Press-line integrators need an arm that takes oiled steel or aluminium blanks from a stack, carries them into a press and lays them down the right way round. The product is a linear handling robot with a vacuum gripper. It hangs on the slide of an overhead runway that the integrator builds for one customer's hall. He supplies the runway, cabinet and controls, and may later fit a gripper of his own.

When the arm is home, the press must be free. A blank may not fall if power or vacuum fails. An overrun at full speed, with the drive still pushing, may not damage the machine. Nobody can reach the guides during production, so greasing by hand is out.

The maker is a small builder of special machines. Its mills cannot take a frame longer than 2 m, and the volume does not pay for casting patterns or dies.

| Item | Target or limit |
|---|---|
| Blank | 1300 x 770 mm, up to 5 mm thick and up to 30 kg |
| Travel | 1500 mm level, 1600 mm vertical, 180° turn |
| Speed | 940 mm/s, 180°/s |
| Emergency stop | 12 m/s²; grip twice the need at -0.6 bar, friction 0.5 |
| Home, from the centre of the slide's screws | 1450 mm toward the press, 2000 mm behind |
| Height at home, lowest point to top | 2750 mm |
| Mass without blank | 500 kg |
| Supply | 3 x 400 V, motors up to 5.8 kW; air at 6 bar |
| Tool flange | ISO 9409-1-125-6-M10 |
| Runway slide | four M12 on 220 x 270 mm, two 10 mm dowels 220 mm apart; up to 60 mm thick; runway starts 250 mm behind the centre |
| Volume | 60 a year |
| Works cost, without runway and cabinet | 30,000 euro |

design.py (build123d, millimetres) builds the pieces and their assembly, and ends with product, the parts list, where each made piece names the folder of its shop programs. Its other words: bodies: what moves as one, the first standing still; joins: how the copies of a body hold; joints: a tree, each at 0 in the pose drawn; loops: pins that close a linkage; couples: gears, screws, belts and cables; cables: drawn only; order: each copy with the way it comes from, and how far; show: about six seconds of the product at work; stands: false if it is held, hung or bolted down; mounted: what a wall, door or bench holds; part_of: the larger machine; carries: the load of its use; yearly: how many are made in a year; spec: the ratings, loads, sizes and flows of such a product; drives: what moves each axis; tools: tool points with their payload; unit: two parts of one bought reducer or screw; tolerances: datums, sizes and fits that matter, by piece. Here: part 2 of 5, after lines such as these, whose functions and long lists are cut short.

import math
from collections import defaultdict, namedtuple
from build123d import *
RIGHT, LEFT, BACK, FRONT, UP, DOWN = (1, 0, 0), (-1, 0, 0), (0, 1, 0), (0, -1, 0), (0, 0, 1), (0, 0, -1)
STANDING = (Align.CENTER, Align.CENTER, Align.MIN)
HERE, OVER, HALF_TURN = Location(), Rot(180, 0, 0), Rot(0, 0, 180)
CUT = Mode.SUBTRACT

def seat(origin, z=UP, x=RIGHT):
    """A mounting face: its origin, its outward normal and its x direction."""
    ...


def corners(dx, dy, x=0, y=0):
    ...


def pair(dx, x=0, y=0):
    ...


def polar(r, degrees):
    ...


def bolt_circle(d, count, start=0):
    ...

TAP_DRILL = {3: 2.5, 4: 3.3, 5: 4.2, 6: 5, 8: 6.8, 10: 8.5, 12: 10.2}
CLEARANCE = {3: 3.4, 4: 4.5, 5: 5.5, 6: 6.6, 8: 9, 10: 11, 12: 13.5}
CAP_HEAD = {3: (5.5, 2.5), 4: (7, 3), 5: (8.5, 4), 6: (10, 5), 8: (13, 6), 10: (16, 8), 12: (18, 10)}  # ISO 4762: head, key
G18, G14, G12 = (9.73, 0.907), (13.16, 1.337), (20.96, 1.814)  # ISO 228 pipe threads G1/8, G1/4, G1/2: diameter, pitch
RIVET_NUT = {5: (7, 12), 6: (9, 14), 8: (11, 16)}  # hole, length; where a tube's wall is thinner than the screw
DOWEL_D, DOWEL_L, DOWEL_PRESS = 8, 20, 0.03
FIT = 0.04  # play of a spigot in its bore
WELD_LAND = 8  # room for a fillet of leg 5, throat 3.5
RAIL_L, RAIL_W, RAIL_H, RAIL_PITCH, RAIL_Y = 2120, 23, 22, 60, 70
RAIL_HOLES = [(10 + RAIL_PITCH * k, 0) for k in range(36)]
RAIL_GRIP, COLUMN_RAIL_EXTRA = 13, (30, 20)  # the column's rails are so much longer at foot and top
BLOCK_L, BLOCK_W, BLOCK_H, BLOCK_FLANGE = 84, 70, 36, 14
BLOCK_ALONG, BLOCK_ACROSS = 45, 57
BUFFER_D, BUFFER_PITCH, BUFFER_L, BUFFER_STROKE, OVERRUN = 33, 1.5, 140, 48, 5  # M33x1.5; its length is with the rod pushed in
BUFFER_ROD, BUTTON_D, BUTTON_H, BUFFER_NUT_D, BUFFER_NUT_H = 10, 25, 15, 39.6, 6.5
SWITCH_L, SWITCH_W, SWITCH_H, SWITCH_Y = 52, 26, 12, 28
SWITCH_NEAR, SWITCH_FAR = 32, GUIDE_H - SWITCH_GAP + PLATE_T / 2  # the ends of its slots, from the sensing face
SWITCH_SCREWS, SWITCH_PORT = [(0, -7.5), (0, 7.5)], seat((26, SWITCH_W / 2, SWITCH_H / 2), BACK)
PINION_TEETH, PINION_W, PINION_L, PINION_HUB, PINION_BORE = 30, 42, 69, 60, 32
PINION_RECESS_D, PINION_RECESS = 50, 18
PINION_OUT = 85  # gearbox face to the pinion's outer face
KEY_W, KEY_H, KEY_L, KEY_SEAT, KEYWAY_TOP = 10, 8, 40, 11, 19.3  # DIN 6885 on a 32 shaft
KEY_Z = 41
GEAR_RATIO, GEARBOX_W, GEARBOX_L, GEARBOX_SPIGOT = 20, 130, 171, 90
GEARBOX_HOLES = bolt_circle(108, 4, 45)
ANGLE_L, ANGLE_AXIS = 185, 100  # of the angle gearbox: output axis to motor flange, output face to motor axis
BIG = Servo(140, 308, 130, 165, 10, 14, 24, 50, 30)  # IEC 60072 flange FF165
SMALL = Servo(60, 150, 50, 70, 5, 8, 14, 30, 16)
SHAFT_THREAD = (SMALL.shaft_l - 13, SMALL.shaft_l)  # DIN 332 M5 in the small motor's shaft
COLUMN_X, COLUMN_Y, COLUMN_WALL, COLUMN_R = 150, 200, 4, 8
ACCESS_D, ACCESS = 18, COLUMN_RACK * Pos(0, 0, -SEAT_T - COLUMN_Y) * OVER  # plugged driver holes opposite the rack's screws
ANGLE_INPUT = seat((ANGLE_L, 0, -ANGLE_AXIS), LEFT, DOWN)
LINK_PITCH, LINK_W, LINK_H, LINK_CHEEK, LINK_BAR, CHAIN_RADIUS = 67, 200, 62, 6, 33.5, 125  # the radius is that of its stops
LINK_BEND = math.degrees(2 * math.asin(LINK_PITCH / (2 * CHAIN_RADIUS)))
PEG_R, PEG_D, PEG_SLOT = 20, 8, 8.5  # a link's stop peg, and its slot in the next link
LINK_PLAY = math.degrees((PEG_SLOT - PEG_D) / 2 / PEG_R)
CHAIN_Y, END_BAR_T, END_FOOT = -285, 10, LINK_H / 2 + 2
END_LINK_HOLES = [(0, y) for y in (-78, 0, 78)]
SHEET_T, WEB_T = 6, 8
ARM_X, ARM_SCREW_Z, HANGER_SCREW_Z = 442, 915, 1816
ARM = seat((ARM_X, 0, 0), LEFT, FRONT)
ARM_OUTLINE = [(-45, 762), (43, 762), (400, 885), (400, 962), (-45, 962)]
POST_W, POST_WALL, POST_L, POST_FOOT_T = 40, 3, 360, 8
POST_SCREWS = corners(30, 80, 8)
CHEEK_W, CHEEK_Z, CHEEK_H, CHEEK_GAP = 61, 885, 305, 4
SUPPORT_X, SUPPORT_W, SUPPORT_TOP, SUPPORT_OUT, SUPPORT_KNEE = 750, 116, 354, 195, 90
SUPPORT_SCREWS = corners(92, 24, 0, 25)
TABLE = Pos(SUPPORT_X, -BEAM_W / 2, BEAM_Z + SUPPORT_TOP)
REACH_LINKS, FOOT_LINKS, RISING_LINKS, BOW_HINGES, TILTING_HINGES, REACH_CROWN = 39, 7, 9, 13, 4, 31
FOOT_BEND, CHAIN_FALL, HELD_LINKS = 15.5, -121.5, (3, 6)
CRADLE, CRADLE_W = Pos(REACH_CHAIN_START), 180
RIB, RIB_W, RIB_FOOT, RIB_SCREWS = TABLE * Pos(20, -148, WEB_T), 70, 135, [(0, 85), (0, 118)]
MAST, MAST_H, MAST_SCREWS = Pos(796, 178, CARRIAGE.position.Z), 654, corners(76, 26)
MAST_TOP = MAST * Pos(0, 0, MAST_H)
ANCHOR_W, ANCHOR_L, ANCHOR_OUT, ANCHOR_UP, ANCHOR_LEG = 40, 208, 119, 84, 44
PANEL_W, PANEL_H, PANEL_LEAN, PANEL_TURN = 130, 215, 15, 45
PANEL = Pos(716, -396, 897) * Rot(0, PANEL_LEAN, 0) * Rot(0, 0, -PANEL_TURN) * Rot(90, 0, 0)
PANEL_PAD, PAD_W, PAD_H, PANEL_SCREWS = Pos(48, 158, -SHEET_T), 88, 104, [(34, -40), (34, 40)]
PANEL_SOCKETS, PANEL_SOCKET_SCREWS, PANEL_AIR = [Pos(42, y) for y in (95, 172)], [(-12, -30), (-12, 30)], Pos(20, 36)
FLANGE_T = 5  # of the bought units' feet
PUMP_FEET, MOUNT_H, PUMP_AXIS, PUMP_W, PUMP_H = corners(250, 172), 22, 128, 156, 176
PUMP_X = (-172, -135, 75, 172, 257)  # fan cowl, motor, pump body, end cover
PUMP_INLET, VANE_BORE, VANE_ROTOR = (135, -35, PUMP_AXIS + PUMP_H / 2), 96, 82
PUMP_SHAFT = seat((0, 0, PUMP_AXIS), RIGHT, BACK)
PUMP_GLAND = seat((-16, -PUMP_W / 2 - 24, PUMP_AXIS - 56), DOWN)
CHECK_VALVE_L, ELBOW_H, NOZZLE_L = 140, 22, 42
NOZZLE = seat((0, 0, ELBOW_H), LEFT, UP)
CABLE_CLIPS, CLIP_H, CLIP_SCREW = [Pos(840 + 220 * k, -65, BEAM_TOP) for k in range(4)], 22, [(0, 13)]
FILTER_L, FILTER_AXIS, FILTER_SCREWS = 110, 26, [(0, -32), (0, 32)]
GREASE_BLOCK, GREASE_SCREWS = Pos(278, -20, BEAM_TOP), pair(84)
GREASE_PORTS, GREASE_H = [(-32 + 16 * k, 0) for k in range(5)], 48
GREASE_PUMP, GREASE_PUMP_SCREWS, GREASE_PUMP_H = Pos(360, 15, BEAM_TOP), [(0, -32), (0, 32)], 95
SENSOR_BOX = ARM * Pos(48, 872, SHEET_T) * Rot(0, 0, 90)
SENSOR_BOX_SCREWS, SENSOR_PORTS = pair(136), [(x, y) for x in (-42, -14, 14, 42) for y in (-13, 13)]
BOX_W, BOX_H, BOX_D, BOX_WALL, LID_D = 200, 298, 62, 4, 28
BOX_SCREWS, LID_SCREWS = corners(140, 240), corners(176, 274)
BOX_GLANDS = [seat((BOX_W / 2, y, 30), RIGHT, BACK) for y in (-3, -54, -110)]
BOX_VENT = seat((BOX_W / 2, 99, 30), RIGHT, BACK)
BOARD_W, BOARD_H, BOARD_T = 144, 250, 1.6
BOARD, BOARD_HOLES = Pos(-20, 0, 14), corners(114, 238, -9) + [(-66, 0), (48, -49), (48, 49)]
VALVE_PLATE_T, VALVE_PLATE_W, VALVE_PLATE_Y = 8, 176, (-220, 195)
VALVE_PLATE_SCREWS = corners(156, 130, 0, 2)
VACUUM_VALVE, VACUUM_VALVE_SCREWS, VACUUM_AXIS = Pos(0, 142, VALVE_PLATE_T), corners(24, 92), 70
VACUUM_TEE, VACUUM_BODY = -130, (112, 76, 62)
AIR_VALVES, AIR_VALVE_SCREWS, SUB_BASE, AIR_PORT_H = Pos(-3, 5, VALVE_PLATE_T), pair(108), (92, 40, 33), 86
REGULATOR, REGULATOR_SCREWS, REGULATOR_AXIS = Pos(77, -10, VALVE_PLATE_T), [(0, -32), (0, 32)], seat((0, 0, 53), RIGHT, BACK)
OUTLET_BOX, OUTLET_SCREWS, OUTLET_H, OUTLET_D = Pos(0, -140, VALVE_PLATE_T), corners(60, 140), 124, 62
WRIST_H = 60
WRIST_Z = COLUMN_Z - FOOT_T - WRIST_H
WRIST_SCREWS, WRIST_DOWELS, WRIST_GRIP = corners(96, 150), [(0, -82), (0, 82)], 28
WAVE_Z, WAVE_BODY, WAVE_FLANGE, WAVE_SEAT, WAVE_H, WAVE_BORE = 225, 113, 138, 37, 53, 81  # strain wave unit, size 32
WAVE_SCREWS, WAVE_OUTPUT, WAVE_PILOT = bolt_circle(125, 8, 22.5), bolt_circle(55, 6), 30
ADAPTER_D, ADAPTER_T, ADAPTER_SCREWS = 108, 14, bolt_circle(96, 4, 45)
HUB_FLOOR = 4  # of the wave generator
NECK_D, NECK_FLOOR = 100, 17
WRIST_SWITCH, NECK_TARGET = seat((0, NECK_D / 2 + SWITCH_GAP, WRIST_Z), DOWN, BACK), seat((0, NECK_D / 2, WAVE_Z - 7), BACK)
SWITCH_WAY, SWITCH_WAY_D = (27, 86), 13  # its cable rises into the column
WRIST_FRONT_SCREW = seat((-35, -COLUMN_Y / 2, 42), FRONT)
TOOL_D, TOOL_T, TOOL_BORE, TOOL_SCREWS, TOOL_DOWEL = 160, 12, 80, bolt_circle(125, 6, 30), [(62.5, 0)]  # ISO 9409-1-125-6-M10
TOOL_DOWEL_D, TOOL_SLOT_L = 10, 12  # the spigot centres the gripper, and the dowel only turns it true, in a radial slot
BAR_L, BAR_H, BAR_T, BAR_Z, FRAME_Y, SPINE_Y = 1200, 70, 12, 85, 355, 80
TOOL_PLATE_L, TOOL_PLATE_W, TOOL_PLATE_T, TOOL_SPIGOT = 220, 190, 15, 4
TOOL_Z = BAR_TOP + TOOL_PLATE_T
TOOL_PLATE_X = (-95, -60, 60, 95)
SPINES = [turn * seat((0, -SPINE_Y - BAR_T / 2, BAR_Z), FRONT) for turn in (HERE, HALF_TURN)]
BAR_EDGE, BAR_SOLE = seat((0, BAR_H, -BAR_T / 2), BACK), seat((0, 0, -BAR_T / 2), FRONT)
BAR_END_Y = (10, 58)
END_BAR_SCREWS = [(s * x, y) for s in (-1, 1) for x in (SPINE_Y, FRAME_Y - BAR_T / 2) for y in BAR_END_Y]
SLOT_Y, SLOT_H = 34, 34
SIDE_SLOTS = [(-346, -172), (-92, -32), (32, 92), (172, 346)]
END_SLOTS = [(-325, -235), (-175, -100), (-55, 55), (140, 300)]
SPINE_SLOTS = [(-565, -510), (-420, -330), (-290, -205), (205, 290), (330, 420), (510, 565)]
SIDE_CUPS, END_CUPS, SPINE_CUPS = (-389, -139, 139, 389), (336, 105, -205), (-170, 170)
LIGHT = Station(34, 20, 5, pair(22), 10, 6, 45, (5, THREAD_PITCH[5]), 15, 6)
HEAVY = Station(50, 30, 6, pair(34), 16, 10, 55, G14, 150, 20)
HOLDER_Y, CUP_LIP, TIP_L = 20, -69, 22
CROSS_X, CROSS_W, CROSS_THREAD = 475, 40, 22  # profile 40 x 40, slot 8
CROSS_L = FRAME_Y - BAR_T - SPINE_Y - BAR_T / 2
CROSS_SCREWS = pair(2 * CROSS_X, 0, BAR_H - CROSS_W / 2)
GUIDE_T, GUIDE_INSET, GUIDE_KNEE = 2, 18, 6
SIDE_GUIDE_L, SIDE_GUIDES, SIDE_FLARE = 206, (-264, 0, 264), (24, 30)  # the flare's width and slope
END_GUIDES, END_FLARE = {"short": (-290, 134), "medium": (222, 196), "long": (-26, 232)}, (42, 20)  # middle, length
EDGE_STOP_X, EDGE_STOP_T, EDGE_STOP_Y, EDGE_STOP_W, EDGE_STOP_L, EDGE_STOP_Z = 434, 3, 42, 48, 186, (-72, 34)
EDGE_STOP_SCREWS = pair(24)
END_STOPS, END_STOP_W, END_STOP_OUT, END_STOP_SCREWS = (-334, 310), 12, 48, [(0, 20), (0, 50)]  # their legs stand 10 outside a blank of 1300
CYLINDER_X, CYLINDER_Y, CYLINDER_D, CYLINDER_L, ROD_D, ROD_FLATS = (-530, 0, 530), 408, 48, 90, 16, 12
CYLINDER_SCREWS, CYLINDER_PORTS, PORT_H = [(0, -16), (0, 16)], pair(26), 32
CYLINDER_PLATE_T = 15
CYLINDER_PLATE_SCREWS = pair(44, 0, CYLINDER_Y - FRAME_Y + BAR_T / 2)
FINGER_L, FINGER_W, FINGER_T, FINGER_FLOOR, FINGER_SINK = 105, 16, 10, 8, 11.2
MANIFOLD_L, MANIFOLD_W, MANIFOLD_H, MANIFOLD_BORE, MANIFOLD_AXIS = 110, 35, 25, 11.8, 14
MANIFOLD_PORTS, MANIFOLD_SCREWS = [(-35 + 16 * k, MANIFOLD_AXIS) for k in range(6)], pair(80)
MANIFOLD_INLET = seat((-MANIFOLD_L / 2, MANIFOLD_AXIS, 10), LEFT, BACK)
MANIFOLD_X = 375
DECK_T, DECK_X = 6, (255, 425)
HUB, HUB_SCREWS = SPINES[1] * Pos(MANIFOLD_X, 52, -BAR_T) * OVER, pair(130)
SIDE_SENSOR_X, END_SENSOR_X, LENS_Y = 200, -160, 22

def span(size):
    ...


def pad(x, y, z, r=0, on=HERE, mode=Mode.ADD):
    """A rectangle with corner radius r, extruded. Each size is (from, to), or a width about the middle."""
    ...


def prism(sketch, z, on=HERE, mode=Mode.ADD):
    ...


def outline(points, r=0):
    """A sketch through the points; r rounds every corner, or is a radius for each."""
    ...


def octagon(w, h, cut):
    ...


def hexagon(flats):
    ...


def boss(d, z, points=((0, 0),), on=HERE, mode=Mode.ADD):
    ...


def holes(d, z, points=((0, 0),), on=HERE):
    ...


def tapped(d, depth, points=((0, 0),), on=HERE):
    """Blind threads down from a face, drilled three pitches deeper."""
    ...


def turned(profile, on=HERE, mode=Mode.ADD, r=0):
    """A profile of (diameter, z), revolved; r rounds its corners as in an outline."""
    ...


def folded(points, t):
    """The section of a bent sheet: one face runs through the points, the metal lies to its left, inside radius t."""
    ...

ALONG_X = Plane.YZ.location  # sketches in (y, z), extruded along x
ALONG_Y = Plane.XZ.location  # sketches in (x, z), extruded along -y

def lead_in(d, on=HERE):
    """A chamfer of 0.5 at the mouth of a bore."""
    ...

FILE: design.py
def make_valve_plate():
    with BuildPart() as plate:
        pad(VALVE_PLATE_W, VALVE_PLATE_Y, (0, VALVE_PLATE_T), 6)
        holes(CLEARANCE[6], (0, VALVE_PLATE_T), VALVE_PLATE_SCREWS)
        for points, on in ((VACUUM_VALVE_SCREWS, VACUUM_VALVE), (AIR_VALVE_SCREWS, AIR_VALVES), (REGULATOR_SCREWS, REGULATOR),
                           (OUTLET_SCREWS, OUTLET_BOX)):
            holes(5, (-VALVE_PLATE_T, 0), points, on)
    return plate.part


def make_interface_board():
    with BuildPart() as board:
        pad(BOARD_W, BOARD_H, (0, BOARD_T))
        holes(3.2, (0, BOARD_T), BOARD_HOLES)
    return board.part


# ---------------------------------------------------------------- chain supports on the beam
def square_tube(z):
    pad(POST_W, POST_W, z, 2 * POST_WALL)
    pad(POST_W - 2 * POST_WALL, POST_W - 2 * POST_WALL, z, POST_WALL, mode=CUT)


def make_post():
    with BuildPart() as post:
        square_tube((0, POST_L))
    return post.part


def make_post_foot():
    with BuildPart() as foot:
        pad((-28, 38), 108, (0, POST_FOOT_T), 5)
        holes(CLEARANCE[8], (0, POST_FOOT_T), POST_SCREWS)
    return foot.part


def make_chain_arm():
    own = Pos(0, -ARM_SCREW_Z)
    with BuildPart() as arm:
        prism(outline(ARM_OUTLINE, 3), (0, SHEET_T), own)
        holes(6, (0, SHEET_T), END_LINK_HOLES, Pos(-CHAIN_Y, 0) * Rot(0, 0, 90))
        holes(5, (-SHEET_T, 0), SENSOR_BOX_SCREWS, own * ARM.inverse() * SENSOR_BOX)
    return arm.part


def make_chain_cheek():
    with BuildPart() as cheek:
        prism(outline([(0, 0), (CHEEK_W, 0), (CHEEK_W, CHEEK_H), (18, CHEEK_H), (0, 200)], [0, 3, 3, 3, 3]), span(SHEET_T))
    return cheek.part


def make_support_web():
    with BuildPart() as web:
        prism(folded([(0, 0), (SUPPORT_KNEE, 0), (SUPPORT_TOP, SUPPORT_OUT)], WEB_T), span(SUPPORT_W), ALONG_X)
        holes(CLEARANCE[8], (0, WEB_T), SUPPORT_SCREWS)
    return web.part


def make_support_gusset():
    rise = SUPPORT_TOP - SUPPORT_KNEE
    slope = SUPPORT_OUT / rise
    with BuildPart() as gusset:
        prism(outline([(15, 0), (rise, 0), (rise, (rise - 10) * slope), (rise - 10, (rise - 10) * slope), (15, 15 * slope)]), span(SHEET_T))
    return gusset.part


def make_support_table():
    with BuildPart() as table:
        pad(SUPPORT_W, (-SUPPORT_OUT - WELD_LAND, 0), (0, WEB_T), 5)
        holes(8, (-WEB_T, 0), RIB_SCREWS, TABLE.inverse() * RIB)
    return table.part


def chain_pins(start, headings):
    pins = [Vector(start)]
    for heading in headings:
        dx, dz = polar(LINK_PITCH, heading)
        pins.append(pins[-1] + Vector(dx, 0, dz))
    return pins


def chain_places(start, headings):
    return [Pos(pin) * Rot(0, -heading, 0) for pin, heading in zip(chain_pins(start, headings), headings)]


FOOT_HEADINGS = [180 - FOOT_BEND * k for k in range(FOOT_LINKS)]


def under_foot(depth):
    """The corners of a line that runs so far outside the pins of the cradled links."""
    links, corner = chain_places((0, 0, 0), FOOT_HEADINGS), -depth * math.tan(math.radians(FOOT_BEND / 2))
    stops = [(links[0], 12), *[(link, corner) for link in links[1:]], (links[-1], LINK_PITCH - 12)]
    return [(p.X, p.Z) for p in ((link * Pos(x, 0, depth)).position for link, x in stops)]


def make_chain_cradle():
    """Holds the first links of the beam's chain, and sends it upward; the lines turn back under it."""
    links = chain_places((0, 0, 0), FOOT_HEADINGS)
    with BuildPart() as cradle:
        prism(folded(under_foot(END_FOOT), SHEET_T), span(CRADLE_W), ALONG_Y)
        for k in (0, *HELD_LINKS):
            holes(6, (-SHEET_T, 0), END_LINK_HOLES, links[k] * OVER * END_FACE)
    return cradle.part


def make_cradle_rib():
    offset, half, neck = CRADLE.position - RIB.position, RIB_W / 2, 36
    edge = [(x + offset.X, z + offset.Z) for x, z in under_foot(END_FOOT + SHEET_T)[1:5]]
    tip = (edge[-1][0] - 8, edge[-1][1] - 8)
    with BuildPart() as rib:
        prism(folded([(0, neck), (0, 0), (RIB_FOOT, 0)], SHEET_T), span(RIB_W), ALONG_X)
        prism(outline([(half, neck), (half, edge[0][1]), *edge, tip, (edge[2][0], edge[1][1]), (-half, neck)]), (-SHEET_T, 0), ALONG_Y)
        holes(CLEARANCE[8], (0, SHEET_T), RIB_SCREWS)
    return rib.part


# ---------------------------------------------------------------- mast on the carriage: the fixed end of the beam's chain
JIB = MAST_TOP * seat((0, 0, 0), FRONT)
MAST_CUTS = Plane.XY.offset(POST_FOOT_T), Plane((0, 0, MAST_H), z_dir=(0, -1, 1))
JIB_CUTS = Plane((0, 0, 0), z_dir=(0, 1, 1)), Plane(JIB.inverse() * PANEL * PANEL_PAD * Pos(0, 0, -SHEET_T))


def mitred_tube(start, end):
    with BuildPart() as tube:
        square_tube((-POST_W, end.origin.Z + POST_W))
        split(bisect_by=start)
        split(bisect_by=end, keep=Keep.BOTTOM)
    return tube.part


def make_mast_foot():
    with BuildPart() as plate:
        pad(100, 52, (0, POST_FOOT_T), 5)
        holes(CLEARANCE[8], (0, POST_FOOT_T), MAST_SCREWS + [(0, 0)])  # the middle one vents the tubes
    return plate.part


def make_mast():
    return mitred_tube(*MAST_CUTS)


def make_mast_jib():
    """Reaches across the beam; the pump and its valve pass under it."""
    return mitred_tube(*JIB_CUTS)


def make_anchor_plate():
    root, half, inner = -POST_W / 2, POST_W / 2 - 2 * POST_WALL, ANCHOR_LEG - ANCHOR_OUT
    points = [(root, -half), (root, half), (inner, half), (inner, ANCHOR_UP), (-ANCHOR_OUT, ANCHOR_UP), (-ANCHOR_OUT, -half)]
    with BuildPart() as plate:
        prism(outline(points, [0, 0, 12, 6, 6, 30]), (-WEB_T, 0))
    return plate.part


def make_anchor_bar():
    with BuildPart() as bar:
        pad(ANCHOR_W, (LINK_W / 2 - ANCHOR_L, LINK_W / 2), (-END_BAR_T, 0))
        holes(6, (-END_BAR_T, 0), END_LINK_HOLES)
    return bar.part


def make_panel_pad():
    with BuildPart() as plate:
        pad(PAD_W, PAD_H, (-SHEET_T, 0), 8)
        holes(CLEARANCE[6], (-SHEET_T, 0), PANEL_SCREWS)
    return plate.part


def make_connector_panel():
    """Where the cabinet's lines plug in; it stays with the carriage."""
    through = (-SHEET_T, 0)
    with BuildPart() as panel:
        pad((0, PANEL_W), (0, PANEL_H), through, 3)
        holes(6, (0, SHEET_T), PANEL_SCREWS, PANEL_PAD)
        holes(16.5, through, on=PANEL_AIR)
        for socket in PANEL_SOCKETS:
            holes(5, through, PANEL_SOCKET_SCREWS, socket)
    return panel.part


# ---------------------------------------------------------------- wrist
def make_wrist_housing():
    ledge = WAVE_Z + WAVE_SEAT - WRIST_Z
    with BuildPart() as housing:
        pad(COLUMN_X, COLUMN_Y, (0, WRIST_H), COLUMN_R)
        holes(WAVE_BODY, (0, WRIST_H))
        holes(WAVE_FLANGE + 1, (ledge, WRIST_H))
        lead_in(WAVE_BODY, Pos(0, 0, ledge))
        tapped(6, 16, WAVE_SCREWS, Pos(0, 0, ledge))
        holes(CLEARANCE[10], (0, WRIST_H), WRIST_SCREWS)
        holes(18, (0, WRIST_H - WRIST_GRIP), WRIST_SCREWS)
        holes(DOWEL_D, (WRIST_H - 13, WRIST_H), WRIST_DOWELS)
        holes(SWITCH_WAY_D, (0, WRIST_H), [SWITCH_WAY])
        tapped(4, 10, SWITCH_SCREWS, Pos(0, 0, -WRIST_Z) * WRIST_SWITCH * Pos(SWITCH_NEAR, 0))
        tapped(5, 10, on=WRIST_FRONT_SCREW)
    return housing.part


ADAPTER_OUTSIDE = [(ADAPTER_D - 1, ADAPTER_T), (ADAPTER_D, ADAPTER_T - 0.5), (ADAPTER_D, 0), (WAVE_BORE - FIT, 0), (WAVE_BORE - FIT, -2.5), (WAVE_BORE - 1, -3)]
ADAPTER_INSIDE = [(SMALL.spigot + 1, ADAPTER_T), (SMALL.spigot, ADAPTER_T - 0.5), (SMALL.spigot, -3)]


def make_motor_adapter():
    with BuildPart() as adapter:
        turned(ADAPTER_OUTSIDE + ADAPTER_INSIDE[::-1])
        holes(CLEARANCE[5], (0, ADAPTER_T), ADAPTER_SCREWS)
        holes(SMALL.screw, (-3, ADAPTER_T), bolt_circle(SMALL.circle, 4, 45))
    return adapter.part


NECK_H = WAVE_Z - TOOL_Z
NECK_OUTSIDE = [(TOOL_D - 2, 0), (TOOL_D, 1), (TOOL_D, TOOL_T), (NECK_D + 4, TOOL_T), (NECK_D, TOOL_T + 2), (NECK_D, NECK_H - 1), (NECK_D - 2, NECK_H),
                (WAVE_PILOT - FIT, NECK_H), (WAVE_PILOT - FIT, NECK_H + 2.5), (WAVE_PILOT - 1, NECK_H + 3)]
NECK_INSIDE = [(TOOL_BORE + 2, 0), (TOOL_BORE, 1), (TOOL_BORE, NECK_H - NECK_FLOOR), (22, NECK_H - NECK_FLOOR), (22, NECK_H + 3)]


def make_tool_neck():
    with BuildPart() as neck:
        turned(NECK_OUTSIDE + NECK_INSIDE[::-1])
        holes(CLEARANCE[8], (NECK_H - NECK_FLOOR, NECK_H), WAVE_OUTPUT)
        holes(10, (0, TOOL_T), TOOL_SCREWS)
        holes(TOOL_DOWEL_D - DOWEL_PRESS, (0, TOOL_T), TOOL_DOWEL)
        tapped(8, 14, on=Pos(0, 0, -TOOL_Z) * NECK_TARGET)
    return neck.part


# ---------------------------------------------------------------- gripper
def make_tool_plate():
    top = TOOL_PLATE_T + TOOL_SPIGOT
    with BuildPart() as plate:
        pad(TOOL_PLATE_L, TOOL_PLATE_W, (0, TOOL_PLATE_T), 10)
        turned([(0, 0), (TOOL_BORE - FIT, 0), (TOOL_BORE - FIT, top - 0.5), (TOOL_BORE - FIT - 1, top), (0, top)])
        holes(CLEARANCE[10], (0, TOOL_PLATE_T), TOOL_SCREWS)
        with BuildSketch(), Locations(*TOOL_DOWEL):
            SlotOverall(TOOL_SLOT_L, TOOL_DOWEL_D)
        extrude(amount=TOOL_PLATE_T, mode=CUT)
        holes(CLEARANCE[6], (0, TOOL_PLATE_T), [(x, y) for x in TOOL_PLATE_X for y in (-SPINE_Y, SPINE_Y)])
    return plate.part


def frame_bar(length, slots, cups, station=LIGHT):
    """A flat bar on edge with lightening windows and the threads for its cup holders; z = 0 is its outer face."""
    pad(length, (0, BAR_H), (-BAR_T, 0))
    for slot in slots:
        pad(slot, SLOT_H, (-BAR_T, 0), 10, Pos(0, SLOT_Y), CUT)
    for x in cups:
        holes(station.screw, (-BAR_T, 0), station.screws, Pos(x, HOLDER_Y + station.height / 2))


def long_bar(slots, cups, station):
    frame_bar(BAR_L, slots, cups, station)
    holes(CLEARANCE[8], (-BAR_T, 0), CROSS_SCREWS)
    for way in (LEFT, RIGHT):
        for y in BAR_END_Y:
            tapped(6, 16, on=seat((way[0] * BAR_L / 2, y, -BAR_T / 2), way, UP))


def guide_screws(length):
    return pair(length - 2 * GUIDE_INSET)


def make_side_bar():
    with BuildPart() as bar:
        long_bar(SIDE_SLOTS, SIDE_CUPS, LIGHT)
        for x in SIDE_GUIDES:
            tapped(5, 11, guide_screws(SIDE_GUIDE_L), BAR_SOLE * Pos(x, 0))
        for x in (-EDGE_STOP_X, EDGE_STOP_X):
            holes(6, (-BAR_T, 0), EDGE_STOP_SCREWS, Pos(x, EDGE_STOP_Y))
        tapped(6, 17, [(x + dx, 0) for x in CYLINDER_X for dx, _ in CYLINDER_PLATE_SCREWS], BAR_EDGE)
        tapped(5, 12, [(SIDE_SENSOR_X, 0)], BAR_EDGE)
    return bar.part


def make_spine():
    with BuildPart() as bar:
        long_bar(SPINE_SLOTS, SPINE_CUPS, HEAVY)
        holes(5, (-BAR_T, 0), HUB_SCREWS, SPINES[1].inverse() * HUB)
        tapped(6, 17, [(x, 0) for x in TOOL_PLATE_X], BAR_EDGE)
        tapped(5, 12, [(s * x, 0) for s in (-1, 1) for x in (*DECK_X, *(MANIFOLD_X + dx for dx, _ in MANIFOLD_SCREWS))], BAR_EDGE)
    return bar.part


def make_end_bar():
    with BuildPart() as bar:
        frame_bar(2 * FRAME_Y + 8, END_SLOTS, END_CUPS)
        holes(CLEARANCE[6], (-BAR_T, 0), END_BAR_SCREWS)
        for x in END_STOPS:
            holes(CLEARANCE[6], (-BAR_T, 0), END_STOP_SCREWS, Pos(x, 0))
        for x, length in END_GUIDES.values():
            tapped(5, 11, guide_screws(length), BAR_SOLE * Pos(x, 0))
        tapped(5, 12, [(END_SENSOR_X, 0)], BAR_EDGE)
    return bar.part


def profile_section():
    """Profile 40 x 40 with four slots 8."""
    half = CROSS_W / 2
    flank = [(half, 2 - half), (half, -4), (half - 4, -4), (half - 4, -10), (half - 7, -10), (half - 12, -5)]
    side = flank + [(x, -y) for x, y in flank[::-1]]
    return [(x * c - y * s, x * s + y * c) for c, s in ((1, 0), (0, 1), (-1, 0), (0, -1)) for x, y in side]


def make_cross_bar():
    with BuildPart() as bar:
        prism(outline(profile_section()), span(CROSS_L))
        holes(TAP_DRILL[8], span(CROSS_L))
        for end in (HERE, OVER):
            holes(8, (CROSS_L / 2 - CROSS_THREAD, CROSS_L / 2), on=end)
    return bar.part


def cup_holder(s):
    with BuildPart() as holder:
        pad(s.width, s.height, (0, s.height))
        holes(CLEARANCE[s.screw], (0, s.height), s.screws)
        holes(s.sleeve, span(s.height), [(0, s.height / 2)], ALONG_Y)
    return holder.part


def make_cup_holder():
    return cup_holder(LIGHT)


def make_large_cup_holder():
    return cup_holder(HEAVY)


def guide(length, flare):
    """A flared skirt under a bar, which fends the rim of a rack or box off the plungers beside it."""
    width, slope = flare
    out, drop = polar(width, slope)
    rim = Pos(0, -drop, GUIDE_KNEE + out) * Rot(90 + slope, 0, 0)
    with BuildPart() as sheet:
        prism(folded([(0, -BAR_T - 2), (0, GUIDE_KNEE), (-drop, GUIDE_KNEE + out)], GUIDE_T), span(length), ALONG_X)
        for x, _ in pair(length):
            prism(outline(bolt_circle(0.8 * width, 4)), span(4 * GUIDE_T), rim * Pos(x, 0), CUT)
        holes(CLEARANCE[5], (0, GUIDE_T), guide_screws(length), BAR_SOLE)
    return sheet.part


def make_side_guide():
    return guide(SIDE_GUIDE_L, SIDE_FLARE)


def make_short_end_guide():
    return guide(END_GUIDES["short"][1], END_FLARE)


def make_medium_end_guide():
    return guide(END_GUIDES["medium"][1], END_FLARE)


def make_long_end_guide():
    return guide(END_GUIDES["long"][1], END_FLARE)


def make_right_edge_stop():
    """Lands on the part's edge or the nest's rim before the plungers bottom, once it is lowered in its slots to suit the part."""
    (low, high), half, strip = EDGE_STOP_Z, EDGE_STOP_W / 2, (12, 28)
    with BuildPart() as stop:
        prism(folded([(low, strip[1]), (low, 0), (high, 0)], EDGE_STOP_T), span(EDGE_STOP_W), ALONG_X)
        pad((-half, EDGE_STOP_L), strip, (-low - EDGE_STOP_T, -low), 5, ALONG_Y)
        with BuildSketch(), Locations(*EDGE_STOP_SCREWS):
            SlotOverall(44, CLEARANCE[6], rotation=90)
        extrude(amount=EDGE_STOP_T, mode=CUT)
    return stop.part


def make_left_edge_stop():
    return mirror(make_right_edge_stop(), Plane.YZ)


def make_end_stop():
    """Keeps a loose blank on the fingers lengthwise; it reaches over the end guides and down to the fingers' undersides."""
    near, far = END_STOP_OUT, END_STOP_OUT + END_STOP_W
    points = [(4, 0), (4, near), (-BAR_Z, near), (-BAR_Z, far), (22, far), (60, 24), (60, 0)]
    with BuildPart() as stop:
        prism(outline(points, [0, 6, 2, 2, 6, 6, 0]), span(END_STOP_W), ALONG_X)
        tapped(6, 16, END_STOP_SCREWS, Rot(0, 180, 0))
    return stop.part


def make_cylinder_plate():
    through = (0, CYLINDER_PLATE_T)
    with BuildPart() as plate:
        prism(outline([(-25, -26), (25, -26), (31, 68), (-31, 68)], [25, 25, 8, 8]), through)
        holes(CLEARANCE[5], through, CYLINDER_SCREWS)
        holes(13, through, CYLINDER_PORTS)
        holes(CLEARANCE[6], through, CYLINDER_PLATE_SCREWS)
    return plate.part


def make_finger():
    with BuildPart() as finger:
        pad((-12, FINGER_L), FINGER_W, (0, FINGER_T), 4)
        pad(ROD_FLATS, FINGER_W, (FINGER_FLOOR, FINGER_T), mode=CUT)  # takes the rod's flats
        holes(CLEARANCE[5], (0, FINGER_FLOOR))
        turned([(0, 0), (FINGER_SINK, 0), (0, FINGER_SINK / 2)], mode=CUT)  # ISO 10642 M5
    return finger.part


def make_manifold():
    with BuildPart() as manifold:
        pad(MANIFOLD_L, (-8, MANIFOLD_W - 8), (0, MANIFOLD_H))
        holes(MANIFOLD_BORE, (5 - MANIFOLD_L, 0), on=MANIFOLD_INLET)
        holes(G14[0], (-11, 0), on=MANIFOLD_INLET)
        holes(8.8, (MANIFOLD_INLET.position.Z, MANIFOLD_H), MANIFOLD_PORTS)
        holes(G18[0], (MANIFOLD_H - 8, MANIFOLD_H), MANIFOLD_PORTS)
        holes(CLEARANCE[5], (0, MANIFOLD_H), MANIFOLD_SCREWS)
    return manifold.part

# ---------------------------------------------------------------- bought: fasteners and guides
def make_screw(d, length):
    head, key = CAP_HEAD[d]
    with BuildPart() as screw:
        boss(d, (-length, 0))
        boss(head, (0, d))
        prism(hexagon(key), (d / 2, d), mode=CUT)
    return screw.part


def make_rivet_nut(d):
    hole, length = RIVET_NUT[d]
    with BuildPart() as nut:
        boss(hole, (-length, 0))
        holes(d, (-length, 0))
    return nut.part


def make_sealing_washer():
    with BuildPart() as washer:
        boss(10, (0, 1))
        holes(5.7, (0, 1))
    return washer.part


LUG_MOUTH = seat((20, 0, 3), RIGHT, BACK)


def make_earth_lug():
    with BuildPart() as lug:
        pad((-5, 14), 10, (0, 1), 4)
        boss(5.6, (-10, 0), on=LUG_MOUTH)
        holes(5.3, (0, 1))
    return lug.part


def make_finger_screw():
    with BuildPart() as screw:
        turned([(0, 0), (FINGER_SINK, 0), (5, -3.1), (5, -16), (0, -16)])
        prism(hexagon(3), (-2, 0), mode=CUT)
    return screw.part


def make_dowel(d=DOWEL_D):
    with BuildPart() as dowel:
        boss(d, (0, DOWEL_L))
        chamfer(dowel.edges().filter_by(GeomType.CIRCLE), d / 10)
    return dowel.part


def make_flange_dowel():
    return make_dowel(TOOL_DOWEL_D)


def key_shape(on=HERE, mode=Mode.ADD):
    with BuildSketch() as slot:
        SlotOverall(KEY_L, KEY_W)
    prism(slot.sketch, (0, KEY_H), on, mode)


KEY_AT = seat((KEY_SEAT, 0, KEY_Z), RIGHT, UP)


def make_key():
    with BuildPart() as key:
        key_shape()
    return key.part


def rail_section(play=0.0):
    half = RAIL_W / 2 + play
    side = [(half - 1, 0), (half, 1), (half, 7), (half - 3, 10), (half - 3, 13 - play), (half, 16 - play), (half, RAIL_H - 2), (half - 2, RAIL_H + play)]
    return outline(side + [(-y, z) for y, z in side[::-1]])


def make_rail(extra=(0, 0)):
    with BuildPart() as rail:
        prism(rail_section(), (-extra[0], RAIL_L + extra[1]), ALONG_X)
        chamfer(rail.faces().filter_by(Axis.X).edges(), 0.5)
        holes(7, (0, RAIL_H), RAIL_HOLES)
        holes(11, (RAIL_GRIP, RAIL_H), RAIL_HOLES)
    return rail.part


def make_ball_block():
    with BuildPart() as block:
        pad(BLOCK_L, 48, (5.5, BLOCK_H - 1))
        pad(58, BLOCK_W, (BLOCK_H - BLOCK_FLANGE, BLOCK_H))
        prism(rail_section(0.04), span(BLOCK_L), ALONG_X, CUT)
        holes(8, (BLOCK_H - BLOCK_FLANGE, BLOCK_H), corners(BLOCK_ALONG, BLOCK_ACROSS))
    return block.part


def make_buffer():
    with BuildPart() as buffer:
        turned([(0, -BUFFER_L), (BUFFER_D - 2, -BUFFER_L), (BUFFER_D, 1 - BUFFER_L), (BUFFER_D, -BUTTON_H), (0, -BUTTON_H)])
        boss(BUFFER_ROD, (-BUTTON_H, BUFFER_STROKE - BUTTON_H))
        boss(BUTTON_D, (BUFFER_STROKE - BUTTON_H, BUFFER_STROKE))
        prism(hexagon(10), (-BUFFER_L, 6 - BUFFER_L), mode=CUT)
    return buffer.part


def make_buffer_nut():
    """A slotted ring, for a hook spanner."""
    with BuildPart() as nut:
        boss(BUFFER_NUT_D, (0, BUFFER_NUT_H))
        holes(BUFFER_D, (0, BUFFER_NUT_H))
        with PolarLocations(BUFFER_NUT_D / 2, 4, 45):
            Box(3, 5, BUFFER_NUT_H, align=STANDING, mode=CUT)
    return nut.part


def make_tail_buffer():
    with BuildPart() as buffer:
        turned([(0, -12), (8, -12), (8, 0), (48, 0), (48, 30), (38, 38), (0, 38)])
    return buffer.part


def make_reference_switch():
    """It senses at its end, x = 0."""
    with BuildPart() as switch:
        pad((0, SWITCH_L), SWITCH_W, (0, SWITCH_H), 2)
        with BuildSketch(), Locations(((SWITCH_NEAR + SWITCH_FAR) / 2, 0)), Locations(*SWITCH_SCREWS):
            SlotCenterToCenter(SWITCH_FAR - SWITCH_NEAR + 2, CLEARANCE[4])
        extrude(amount=SWITCH_H, mode=CUT)
    return switch.part


def make_hole_plug():
    d = ACCESS_D
    with BuildPart() as plug:
        turned([(0, 1.5), (d + 2, 1.5), (d + 4, 0), (d, 0), (d, -COLUMN_WALL), (d + 0.8, -COLUMN_WALL), (d - 1, -7), (d - 3, -7), (d - 3, 0), (0, 0)])
    return plug.part


def make_cable_clip():
    loop = seat((0, 0, CLIP_H), RIGHT, BACK)
    with BuildPart() as clip:
        pad(14, (-7, 20), (0, 3), 3)
        pad(10, 8, (3, CLIP_H))
        boss(12, span(10), on=loop)
        pad(6, 5, (CLIP_H, CLIP_H + 16))
        holes(8.2, span(10), on=loop)
        holes(CLEARANCE[5], (0, 3), CLIP_SCREW)
    return clip.part


def make_gland():
    with BuildPart() as gland:
        turned([(0, -8), (16, -8), (16, 0), (15.2, 0), (15.2, 5.5), (21.2, 5.5), (21.2, 19), (15.2, 25), (0, 25)])
        prism(hexagon(19), (0, 3.5))
        holes(10, (-8, 25))
    return gland.part


# ---------------------------------------------------------------- bought: servo motors
def servo_room(m):
    """The housing's bore, and where stator, brake, resolver and cover begin."""
    return round(0.82 * m.width), [-round(f * m.length) for f in (0.12, 0.62, 0.82, 0.94)]


def servo_section(m):
    return octagon(m.width, m.width, round(0.29 * m.width) + 1)


def plug_seats(m):
    """Where the power plug and the resolver plug sit, both pointing along the shaft."""
    if m is SMALL:
        return [seat((m.width / 2 + 16, 0, -120), DOWN), seat((-m.width / 2 - 12, 0, -120), DOWN)]
    return [Pos(m.width / 2 + 32, 0, -268), Pos(m.width / 2 + 12, 0, -172)]


def servo_housing(m):
    bore, (_, _, _, cover) = servo_room(m)
    with BuildPart() as housing:
        pad(m.width, m.width, (-m.flange, 0), m.screw)
        prism(servo_section(m), (cover, -m.flange))
        for turn in range(0, 360, 90):  # cooling grooves
            for y in (-0.16 * m.width, 0.16 * m.width):
                pad((m.width / 2 - 1.5, m.width), 3, (cover + 10, -m.flange - 10), on=Rot(0, 0, turn) * Pos(0, y), mode=CUT)
        turned([(0, 0), (m.spigot - FIT, 0), (m.spigot - FIT, 2.5), (m.spigot - 1, 3), (0, 3)])
        for plug in plug_seats(m):  # angled sockets
            x = plug.position.X
            pad((min(-x, 12), max(-x, 12)) if x > 0 else (-12, -x), 22, (-18, 0), 3, plug)
            boss(14, (0, 10), on=plug)
        holes(bore, (cover, -m.flange - 4))
        holes(2 * m.journal, (-m.flange - 4, -2))
        holes(m.shaft + 1, (-2, 3))
        holes(CLEARANCE[m.screw], (-m.flange, 0), bolt_circle(m.circle, 4, 45))
    return housing.part


def ring(outer, inner, z):
    with BuildPart() as part:
        turned([(inner, z[0]), (outer - 1, z[0]), (outer, z[0] + 0.5), (outer, z[1] - 0.5), (outer - 1, z[1]), (inner, z[1])])
    return part.part


def servo_stator(m):
    bore, (front, rear, _, _) = servo_room(m)
    overhang = m.flange
    with BuildPart() as stator:
        boss(bore, (rear + overhang + 2, front - overhang))
        boss(bore - 8, (rear + 2, front))
        holes(m.width / 2 + 2, (rear, front))
        for turn in range(0, 360, 30):
            pad((0, 0.3 * m.width), 2, (rear, front), on=Rot(0, 0, turn), mode=CUT)
    return stator.part


def servo_rotor(m):
    _, (front, rear, _, cover) = servo_room(m)
    with BuildPart() as rotor:
        turned([(0, m.shaft_l), (m.shaft - 1, m.shaft_l), (m.shaft, m.shaft_l - 0.5), (m.shaft, -3), (m.journal - FIT, -3),
                (m.journal - FIT, -m.flange - 4.1), (m.journal + 6, -m.flange - 4.1), (m.journal + 6, rear + 0.1), (m.journal - FIT, rear + 0.1),
                (m.journal - FIT, cover + 2), (0, cover + 2)])
        boss(m.width / 2, (rear + m.flange + 2, front - m.flange))  # magnets
        pad((0, m.shaft / 2 + 2), m.shaft / 3, (8, m.shaft_l - 2))  # key
        if m is SMALL:
            holes(5, SHAFT_THREAD)
    return rotor.part


def servo_brake(m):
    bore, (_, front, rear, _) = servo_room(m)
    with BuildPart() as brake:
        boss(bore, (front - m.flange - 2, front))
        boss(bore - 8, (rear + 2, front))
        holes(2 * m.journal, (front - m.flange, front))
        holes(m.journal + 0.5, (rear, front))
    return brake.part


def servo_cover(m):
    _, (_, _, _, front) = servo_room(m)
    with BuildPart() as cover:
        prism(servo_section(m), (-m.length, front))
        chamfer(cover.edges().group_by(Axis.Z)[0], 3)
        holes(0.7 * m.width, (4 - m.length, front))
    return cover.part


def servo_parts(m):
    bore, (_, brake, resolver, cover) = servo_room(m)
    return {"housing": servo_housing(m), "front bearing": ring(2 * m.journal, m.journal, (-m.flange - 4, -2)), "stator": servo_stator(m),
            "rotor": servo_rotor(m), "rear bearing": ring(2 * m.journal, m.journal, (brake - m.flange, brake)), "brake": servo_brake(m),
            "resolver": ring(bore, m.journal + 1, (cover + 4, resolver - 4)), "cover": servo_cover(m)}


POWER_PLUG_L, RESOLVER_PLUG_L = 48, 42


def round_plug(d, length):
    with BuildPart() as plug:
        turned([(14, 0), (d, 0), (d, 14), (d - 2, 15), (d - 2, length - 8), (d - 8, length), (0, length), (0, 11), (14, 11)])
    return plug.part


def make_power_plug():
    return round_plug(28, POWER_PLUG_L)


def make_resolver_plug():
    return round_plug(22, RESOLVER_PLUG_L)


# ---------------------------------------------------------------- bought: gearboxes
def gearbox_output():
    turned([(0, 0), (GEARBOX_SPIGOT - FIT, 0), (GEARBOX_SPIGOT - FIT, 9), (GEARBOX_SPIGOT - 2, 10), (0, 10)])
    holes(41, (0, 10))
    holes(80, (-36, 0))
    holes(8, (-16, 0), GEARBOX_HOLES)


def gearbox_input(on):
    """The motor adapter; its flange is the given face, looking into the gearbox."""
    pad(BIG.width, BIG.width, (0, 32), BIG.screw, on)
    holes(BIG.spigot, (0, 4), on=on)
    holes(60, (0, 60), on=on)
    holes(BIG.screw, (0, 22), bolt_circle(BIG.circle, 4, 45), on)


def output_shaft():
    shoulder, end = PINION_OUT - PINION_L, PINION_OUT - PINION_RECESS - 1
    turned([(0, end), (PINION_BORE - 2, end), (PINION_BORE - 0.02, end - 1), (PINION_BORE - 0.02, shoulder), (40 - FIT, shoulder),
            (40 - FIT, -36.1), (52, -36.1), (52, -42), (0, -42)])
    key_shape(KEY_AT, CUT)
    holes(12, (end - 28, end))


def make_gearbox_housing():
    with BuildPart() as housing:
        pad(GEARBOX_W, GEARBOX_W, (-60, 0), 12)
        boss(GEARBOX_W - 6, (-GEARBOX_L + 32, -60))
        gearbox_input(Pos(0, 0, -GEARBOX_L))
        gearbox_output()
        holes(102, (-116, -36))
    return housing.part


def make_planet_carrier():
    """Output shaft with both planet stages, their teeth not drawn."""
    with BuildPart() as carrier:
        output_shaft()
        for z in (-42, -78):
            boss(92, (z - 10, z))
            boss(38, (z - 36, z - 10), bolt_circle(62, 3))
        holes(24, (-114, -52))
    return carrier.part


def input_hub(length):
    boss(46, (6, 56))
    boss(22, (56, length))
    holes(BIG.shaft, (6, BIG.shaft_l + 1))
    pad((0, BIG.shaft / 2 + 2.3), BIG.shaft / 3, (6, BIG.shaft_l + 1), mode=CUT)


def make_sun_shaft():
    with BuildPart() as shaft:
        input_hub(GEARBOX_L - 53)
    return shaft.part


def make_output_bearing():
    return ring(80, 40, (-36, 0))


def make_angle_gearbox_housing():
    with BuildPart() as housing:
        pad(GEARBOX_W, GEARBOX_W, (-ANGLE_AXIS - GEARBOX_W / 2, 0), 12)
        boss(GEARBOX_W - 26, (32, ANGLE_L - GEARBOX_W / 2), on=ANGLE_INPUT)
        gearbox_input(ANGLE_INPUT)
        gearbox_output()
        holes(108, (10 - ANGLE_AXIS - GEARBOX_W / 2, -36))
        holes(50, (50, ANGLE_L - 30), on=ANGLE_INPUT)
    return housing.part


def make_bevel_wheel_shaft():
    with BuildPart() as shaft:
        output_shaft()
        boss(92, (25 - ANGLE_AXIS, -42))  # the planet stage, its teeth not drawn
        turned([(0, 25), (100, 25), (100, 17), (64, 12), (0, 12)], Pos(0, 0, -ANGLE_AXIS))
    return shaft.part


def make_bevel_pinion_shaft():
    with BuildPart() as shaft:
        input_hub(ANGLE_L - 50)
        turned([(0, ANGLE_L - 50), (32, ANGLE_L - 50), (22, ANGLE_L - 32), (0, ANGLE_L - 32)])
    return shaft.part


def make_circular_spline():
    with BuildPart() as spline:
        boss(WAVE_FLANGE, (WAVE_SEAT, WAVE_H))
        holes(WAVE_BORE, (WAVE_SEAT, WAVE_H))
        lead_in(WAVE_BORE, Pos(0, 0, WAVE_H))
        holes(CLEARANCE[6], (WAVE_SEAT, WAVE_H), WAVE_SCREWS)
        holes(5, (WAVE_H - 14, WAVE_H), ADAPTER_SCREWS)
    return spline.part


def make_cross_roller_bearing():
    with BuildPart() as bearing:
        turned([(80, 3), (WAVE_BODY - 2, 3), (WAVE_BODY - FIT, 4), (WAVE_BODY - FIT, WAVE_SEAT), (88, WAVE_SEAT), (88, 21), (80, 21), (80, 17), (90, 12), (80, 7)])
    return bearing.part


def make_flexspline():
    """With the bearing's inner ring, which is the output flange."""
    d = 80 - 2 * FIT
    with BuildPart() as cup:
        turned([(0, 0), (d, 0), (d, 7), (d + 10, 12), (d, 17), (d, WAVE_H - 4), (78, WAVE_H - 4), (78, 20), (0, 20)])
        holes(WAVE_PILOT, (0, 4))
        lead_in(WAVE_PILOT, OVER)
        holes(8, (0, 16), WAVE_OUTPUT)
    return cup.part


def make_wave_generator():
    """Its keyed hub has a floor, which a screw draws against the end of the motor's shaft."""
    with BuildPart() as cam:
        with BuildSketch(Plane.XY.offset(WAVE_SEAT)):
            Ellipse(38.8, 38.2)
        extrude(amount=11)
        boss(28, (WAVE_SEAT - HUB_FLOOR, WAVE_H + 6))
        holes(SMALL.shaft, (WAVE_SEAT, WAVE_H + 6))
        lead_in(SMALL.shaft, Pos(0, 0, WAVE_H + 6))
        holes(CLEARANCE[5], (WAVE_SEAT - HUB_FLOOR, WAVE_SEAT))
        pad((0, SMALL.shaft / 2 + 2.3), SMALL.shaft / 3, (WAVE_SEAT, WAVE_H + 6), mode=CUT)
    return cam.part


# ---------------------------------------------------------------- bought: energy chain
def link_cheeks(back=0):
    """Outer cheeks with eyes and slots at x = 0, inner cheeks with pins and pegs one pitch on; the pegs stop it straight and at its radius."""
    for side in (ALONG_Y, OVER * ALONG_Y):
        outer = (LINK_W / 2 - LINK_CHEEK, LINK_W / 2)
        inner = (outer[0] - LINK_CHEEK - 0.3, outer[0] - 0.3)
        for pin, x, y in ((0, (0, LINK_BAR + 1.5), outer), (LINK_PITCH, (LINK_BAR - 1.5, LINK_PITCH), inner)):
            boss(LINK_H, y, [(pin, 0)], side)
            pad(x, LINK_H, y, on=side)
        pad((LINK_BAR - 1.5, LINK_BAR + 1.5), LINK_H, (inner[0], outer[1]), on=side)
        boss(17.8, (inner[1], outer[1] - 0.5), [(LINK_PITCH, 0)], side)
        boss(PEG_D, (inner[1], outer[1] - 2.5), [(LINK_PITCH - PEG_R, 0)], side)
        holes(18, outer, on=side)
    with BuildSketch() as slot:
        with BuildLine(mode=Mode.PRIVATE):
            arc = CenterArc((0, 0), PEG_R, 180 + back, LINK_PLAY - LINK_BEND - back)
        SlotArc(arc, PEG_SLOT)
    prism(slot.sketch, span(LINK_W - 4), ALONG_Y, CUT)


def crossbar(z):
    pad(24, LINK_W - 4 * LINK_CHEEK - 2, z, on=Pos(LINK_BAR, 0))
    pad((0, 12), LINK_W - 3 * LINK_CHEEK, z, on=Pos(LINK_BAR, 0))


def make_chain_link():
    with BuildPart() as link:
        link_cheeks()
        crossbar((LINK_H / 2 - 6, LINK_H / 2))
        crossbar((-LINK_H / 2, 6 - LINK_H / 2))
    return link.part


END_FACE = Pos(LINK_BAR, 0, -END_FOOT)


def mounting_link(swivel=False):
    """One that swivels fits either way up."""
    link_cheeks(swivel * (LINK_BEND - LINK_PLAY))
    crossbar((-END_FOOT, END_BAR_T - END_FOOT))
    holes(CLEARANCE[6], (0, END_BAR_T), END_LINK_HOLES, END_FACE)


def make_chain_mounting_link():
    with BuildPart() as link:
        mounting_link()
    return link.part


def make_chain_start_link():
    with BuildPart() as link:
        mounting_link(swivel=True)
        pad((-LINK_H, 12), LINK_W, LINK_H, mode=CUT)
    return link.part


def make_chain_end_link():
    tip, half = LINK_PITCH - 12, LINK_H / 2
    with BuildPart() as link:
        mounting_link()
        prism(outline([(8, half), (tip, -18), (tip, -half), (2 * LINK_PITCH, -half), (2 * LINK_PITCH, half)]), span(LINK_W), ALONG_Y, CUT)
    return link.part


# ---------------------------------------------------------------- bought: vacuum pump
def pump_shell(x, ribbed=True):
    prism(octagon(PUMP_W, PUMP_H, 26), x, PUMP_SHAFT)
    for side in (HERE, HALF_TURN) if ribbed else ():
        for y in range(-56, 57, 14):
            pad((PUMP_W / 2 - 3, PUMP_W), 5, x, on=PUMP_SHAFT * side * Pos(0, y), mode=CUT)


def make_pump_motor():
    with BuildPart() as motor:
        pump_shell(PUMP_X[1:3])
        side = seat((-4, -PUMP_W / 2, PUMP_AXIS - 4), FRONT)
        pad(108, 104, (-4, 42), 8, side)  # terminal box and its lid
        pad(112, 108, (42, 58), 10, side)
        chamfer(motor.edges().group_by(Axis.Y)[0], 3)
        pad(52, 44, (57, 58), 3, side, CUT)
        holes(11, (53, 58), corners(88, 84), side)
        boss(8, (53, 56), corners(88, 84), side)
        holes(16, (-10, 0), on=PUMP_GLAND)
        for x in sorted({x for x, _ in PUMP_FEET}):
            pad(28, 192, (MOUNT_H, MOUNT_H + FLANGE_T), 6, Pos(x, 0))
        pad(270, 90, (MOUNT_H + FLANGE_T, PUMP_AXIS - PUMP_H / 2))
        boss(22, (PUMP_AXIS, PUMP_AXIS + PUMP_H / 2 + 12), [(55, 0)])
        holes(CLEARANCE[6], (MOUNT_H, MOUNT_H + FLANGE_T), PUMP_FEET)
    return motor.part


def make_pump_fan_cowl():
    with BuildPart() as cowl:
        loft([PUMP_SHAFT * Pos(0, 0, PUMP_X[0]) * octagon(PUMP_W - 30, PUMP_H - 30, 24), PUMP_SHAFT * Pos(0, 0, PUMP_X[1]) * octagon(PUMP_W, PUMP_H, 26)])
        holes(120, (PUMP_X[0] + 3, PUMP_X[1]), on=PUMP_SHAFT)
        for y in range(-48, 49, 12):
            for x in ((-50, -3), (3, 50)):
                pad(x, 6, (PUMP_X[0], PUMP_X[0] + 8), on=PUMP_SHAFT * Pos(0, y), mode=CUT)
    return cowl.part


def make_pump_body():
    with BuildPart() as body:
        pump_shell(PUMP_X[2:4])
        holes(VANE_BORE, PUMP_X[2:4], [(0, (VANE_ROTOR - VANE_BORE) / 2 + 0.1)], PUMP_SHAFT)
        holes(G12[0], (-16, 0), on=Pos(PUMP_INLET))
        holes(14, (-85, 0), on=Pos(PUMP_INLET))
        holes(14, (0, PUMP_W / 2), on=seat((PUMP_INLET[0], 0, PUMP_AXIS), BACK))  # exhaust
    return body.part


VANES = [PUMP_SHAFT * Rot(0, 0, turn) * Pos(0, 20) for turn in range(0, 360, 90)]


def make_pump_rotor():
    with BuildPart() as rotor:
        boss(VANE_ROTOR, PUMP_X[2:4], on=PUMP_SHAFT)
        for vane in VANES:
            pad((-6, VANE_ROTOR), 4, PUMP_X[2:4], on=vane, mode=CUT)
    return rotor.part


def make_pump_vane():
    with BuildPart() as vane:
        pad((-6, 34), 4, PUMP_X[2:4])
    return vane.part


def make_pump_cover():
    with BuildPart() as cover:
        prism(octagon(PUMP_W - 4, PUMP_H - 4, 26), PUMP_X[3:5], PUMP_SHAFT)
        chamfer(cover.edges().group_by(Axis.X)[-1], 5)
    return cover.part


def knob(d, length):
    with BuildPart() as part:
        turned([(0, 0), (d, 0), (d, length - 5), (d - 8, length), (0, length)])
        holes(5, (4, length), bolt_circle(d + 2, 10))
    return part.part


def make_pump_knob():
    return knob(40, 28)


def make_pump_mount():
    with BuildPart() as mount:
        boss(20, (0, MOUNT_H))
        boss(6, (-15, 0))
        holes(6, (MOUNT_H - 10, MOUNT_H))
    return mount.part


def make_check_valve():
    with BuildPart() as valve:
        turned([(0, -12), (G12[0], -12), (G12[0], 0), (26, 0), (26, 46), (42, 54), (42, 118), (30, 126), (30, CHECK_VALVE_L), (0, CHECK_VALVE_L)])
        prism(hexagon(32), (0, 12))
        prism(hexagon(43), (96, 116))
        holes(14, (-12, CHECK_VALVE_L))
        holes(G12[0], (CHECK_VALVE_L - 14, CHECK_VALVE_L))
    return valve.part


def make_hose_elbow():
    with BuildPart() as elbow:
        boss(G12[0], (-10, 0))
        turned([(0, 0), (28, 0), (28, ELBOW_H + 10), (20, ELBOW_H + 14), (0, ELBOW_H + 14)])
        boss(19, (0, NOZZLE_L), on=NOZZLE)
        holes(12, (-10, ELBOW_H + 7))
        holes(11, (0, NOZZLE_L), on=NOZZLE)
    return elbow.part


def make_hose_clamp():
    worm = seat((16, 0, 0), FRONT)
    with BuildPart() as clamp:
        boss(25, span(12))
        boss(10, span(18), on=worm)
        prism(hexagon(7), (9, 15), worm)
        holes(19, span(12))
    return clamp.part


def foot(x, y, points, screw=5):
    pad(x, y, (0, FLANGE_T), 3)
    holes(CLEARANCE[screw], (0, FLANGE_T), points)


def make_vacuum_filter():
    half = FILTER_L / 2
    with BuildPart() as body:
        turned([(12, -half), (20, -half), (20, 18 - half), (46, 22 - half), (46, half - 22), (20, half - 18), (20, half), (12, half)],
               seat((0, 0, FILTER_AXIS), RIGHT, BACK))
        foot(30, 78, FILTER_SCREWS)
    return body.part


# ---------------------------------------------------------------- bought: lubrication, boxes and valves
def make_grease_block():
    with BuildPart() as block:
        foot(98, 44, GREASE_SCREWS)
        for x, _ in GREASE_PORTS:
            pad(10 if abs(x) > 30 else 15, 44, (FLANGE_T, GREASE_H - 10), 2, Pos(x, 0))
        pad(70, 38, (FLANGE_T, GREASE_H - 12))
        boss(9, (GREASE_H - 10, GREASE_H), GREASE_PORTS)
    return block.part


def make_grease_pump():
    with BuildPart() as pump:
        foot(44, 78, GREASE_PUMP_SCREWS)
        pad(44, 48, (FLANGE_T, GREASE_PUMP_H), 6)
        boss(12, (GREASE_PUMP_H, GREASE_PUMP_H + 40))
    return pump.part


def make_grease_solenoid():
    with BuildPart() as coil:
        pad(34, 36, (0, 78), 5)
        pad((-48, -17), 28, (48, 76), 3)
        holes(12, (0, 40))
    return coil.part


def make_sensor_box():
    with BuildPart() as box:
        foot(152, 54, SENSOR_BOX_SCREWS)
        pad(122, 54, (FLANGE_T, 20), 4)
        boss(16, (20, 24), SENSOR_PORTS)
        holes(12, (14, 24), SENSOR_PORTS)
    return box.part


def make_sensor_plug():
    with BuildPart() as plug:
        turned([(0, -8), (12, -8), (12, 0), (15, 0), (15, 22), (8, 36), (0, 36)])
    return plug.part


def make_port_cap():
    with BuildPart() as cap:
        turned([(0, -8), (12, -8), (12, 0), (15, 0), (15, 5), (0, 5)])
    return cap.part


def box_shell(z, floor):
    pad(BOX_W, BOX_H, z, 10)
    pad(BOX_W - 2 * BOX_WALL, BOX_H - 2 * BOX_WALL, (z[0] + floor, z[1] + floor), 6, mode=CUT)
    boss(20, z, LID_SCREWS)


def make_junction_box():
    with BuildPart() as box:
        box_shell((0, BOX_D), BOX_WALL)
        boss(8, (BOX_WALL - BOARD.position.Z, 0), BOARD_HOLES, BOARD)
        holes(3, (-9, 0), BOARD_HOLES, BOARD)
        holes(5, (BOX_D - 14, BOX_D), LID_SCREWS)
        holes(CLEARANCE[5], (0, BOX_WALL), BOX_SCREWS)
        for gland in BOX_GLANDS:
            holes(16, (-BOX_WALL, 0), on=gland)
        holes(40, (-BOX_WALL, 0), on=BOX_VENT)
    return box.part


LID_GRIP = 20


def make_junction_box_lid():
    with BuildPart() as lid:
        box_shell((0, LID_D), -BOX_WALL)
        chamfer(lid.edges().group_by(Axis.Z)[-1], 2)
        pad(150, 230, (LID_D - 1, LID_D), 4, mode=CUT)
        for y in (-108, 108):
            pad(140, 10, (LID_D - 2.5, LID_D), 2, Pos(0, y), CUT)
        for y in (-66, -22, 22, 66):
            pad(140, 2, (LID_D - 1.5, LID_D), on=Pos(0, y), mode=CUT)
        holes(CLEARANCE[5], (0, LID_D), LID_SCREWS)
        holes(11, (LID_GRIP, LID_D), LID_SCREWS)
    return lid.part


def make_blind_plug():
    with BuildPart() as plug:
        turned([(0, -8), (40, -8), (40, 0), (52, 0), (50, 5), (0, 5)])
        pad(30, 3, (3, 5), mode=CUT)
    return plug.part


def make_post_plug():
    with BuildPart() as plug:
        pad(POST_W, POST_W, (0, 4), 2 * POST_WALL)
        pad(POST_W - 2 * POST_WALL, POST_W - 2 * POST_WALL, (-14, 0), POST_WALL)
    return plug.part


VACUUM_PORT = (VACUUM_TEE, 48, VACUUM_AXIS)
BALANCE_PORTS = [seat((x, 40, VACUUM_AXIS), BACK) for x in (-96, 88)]
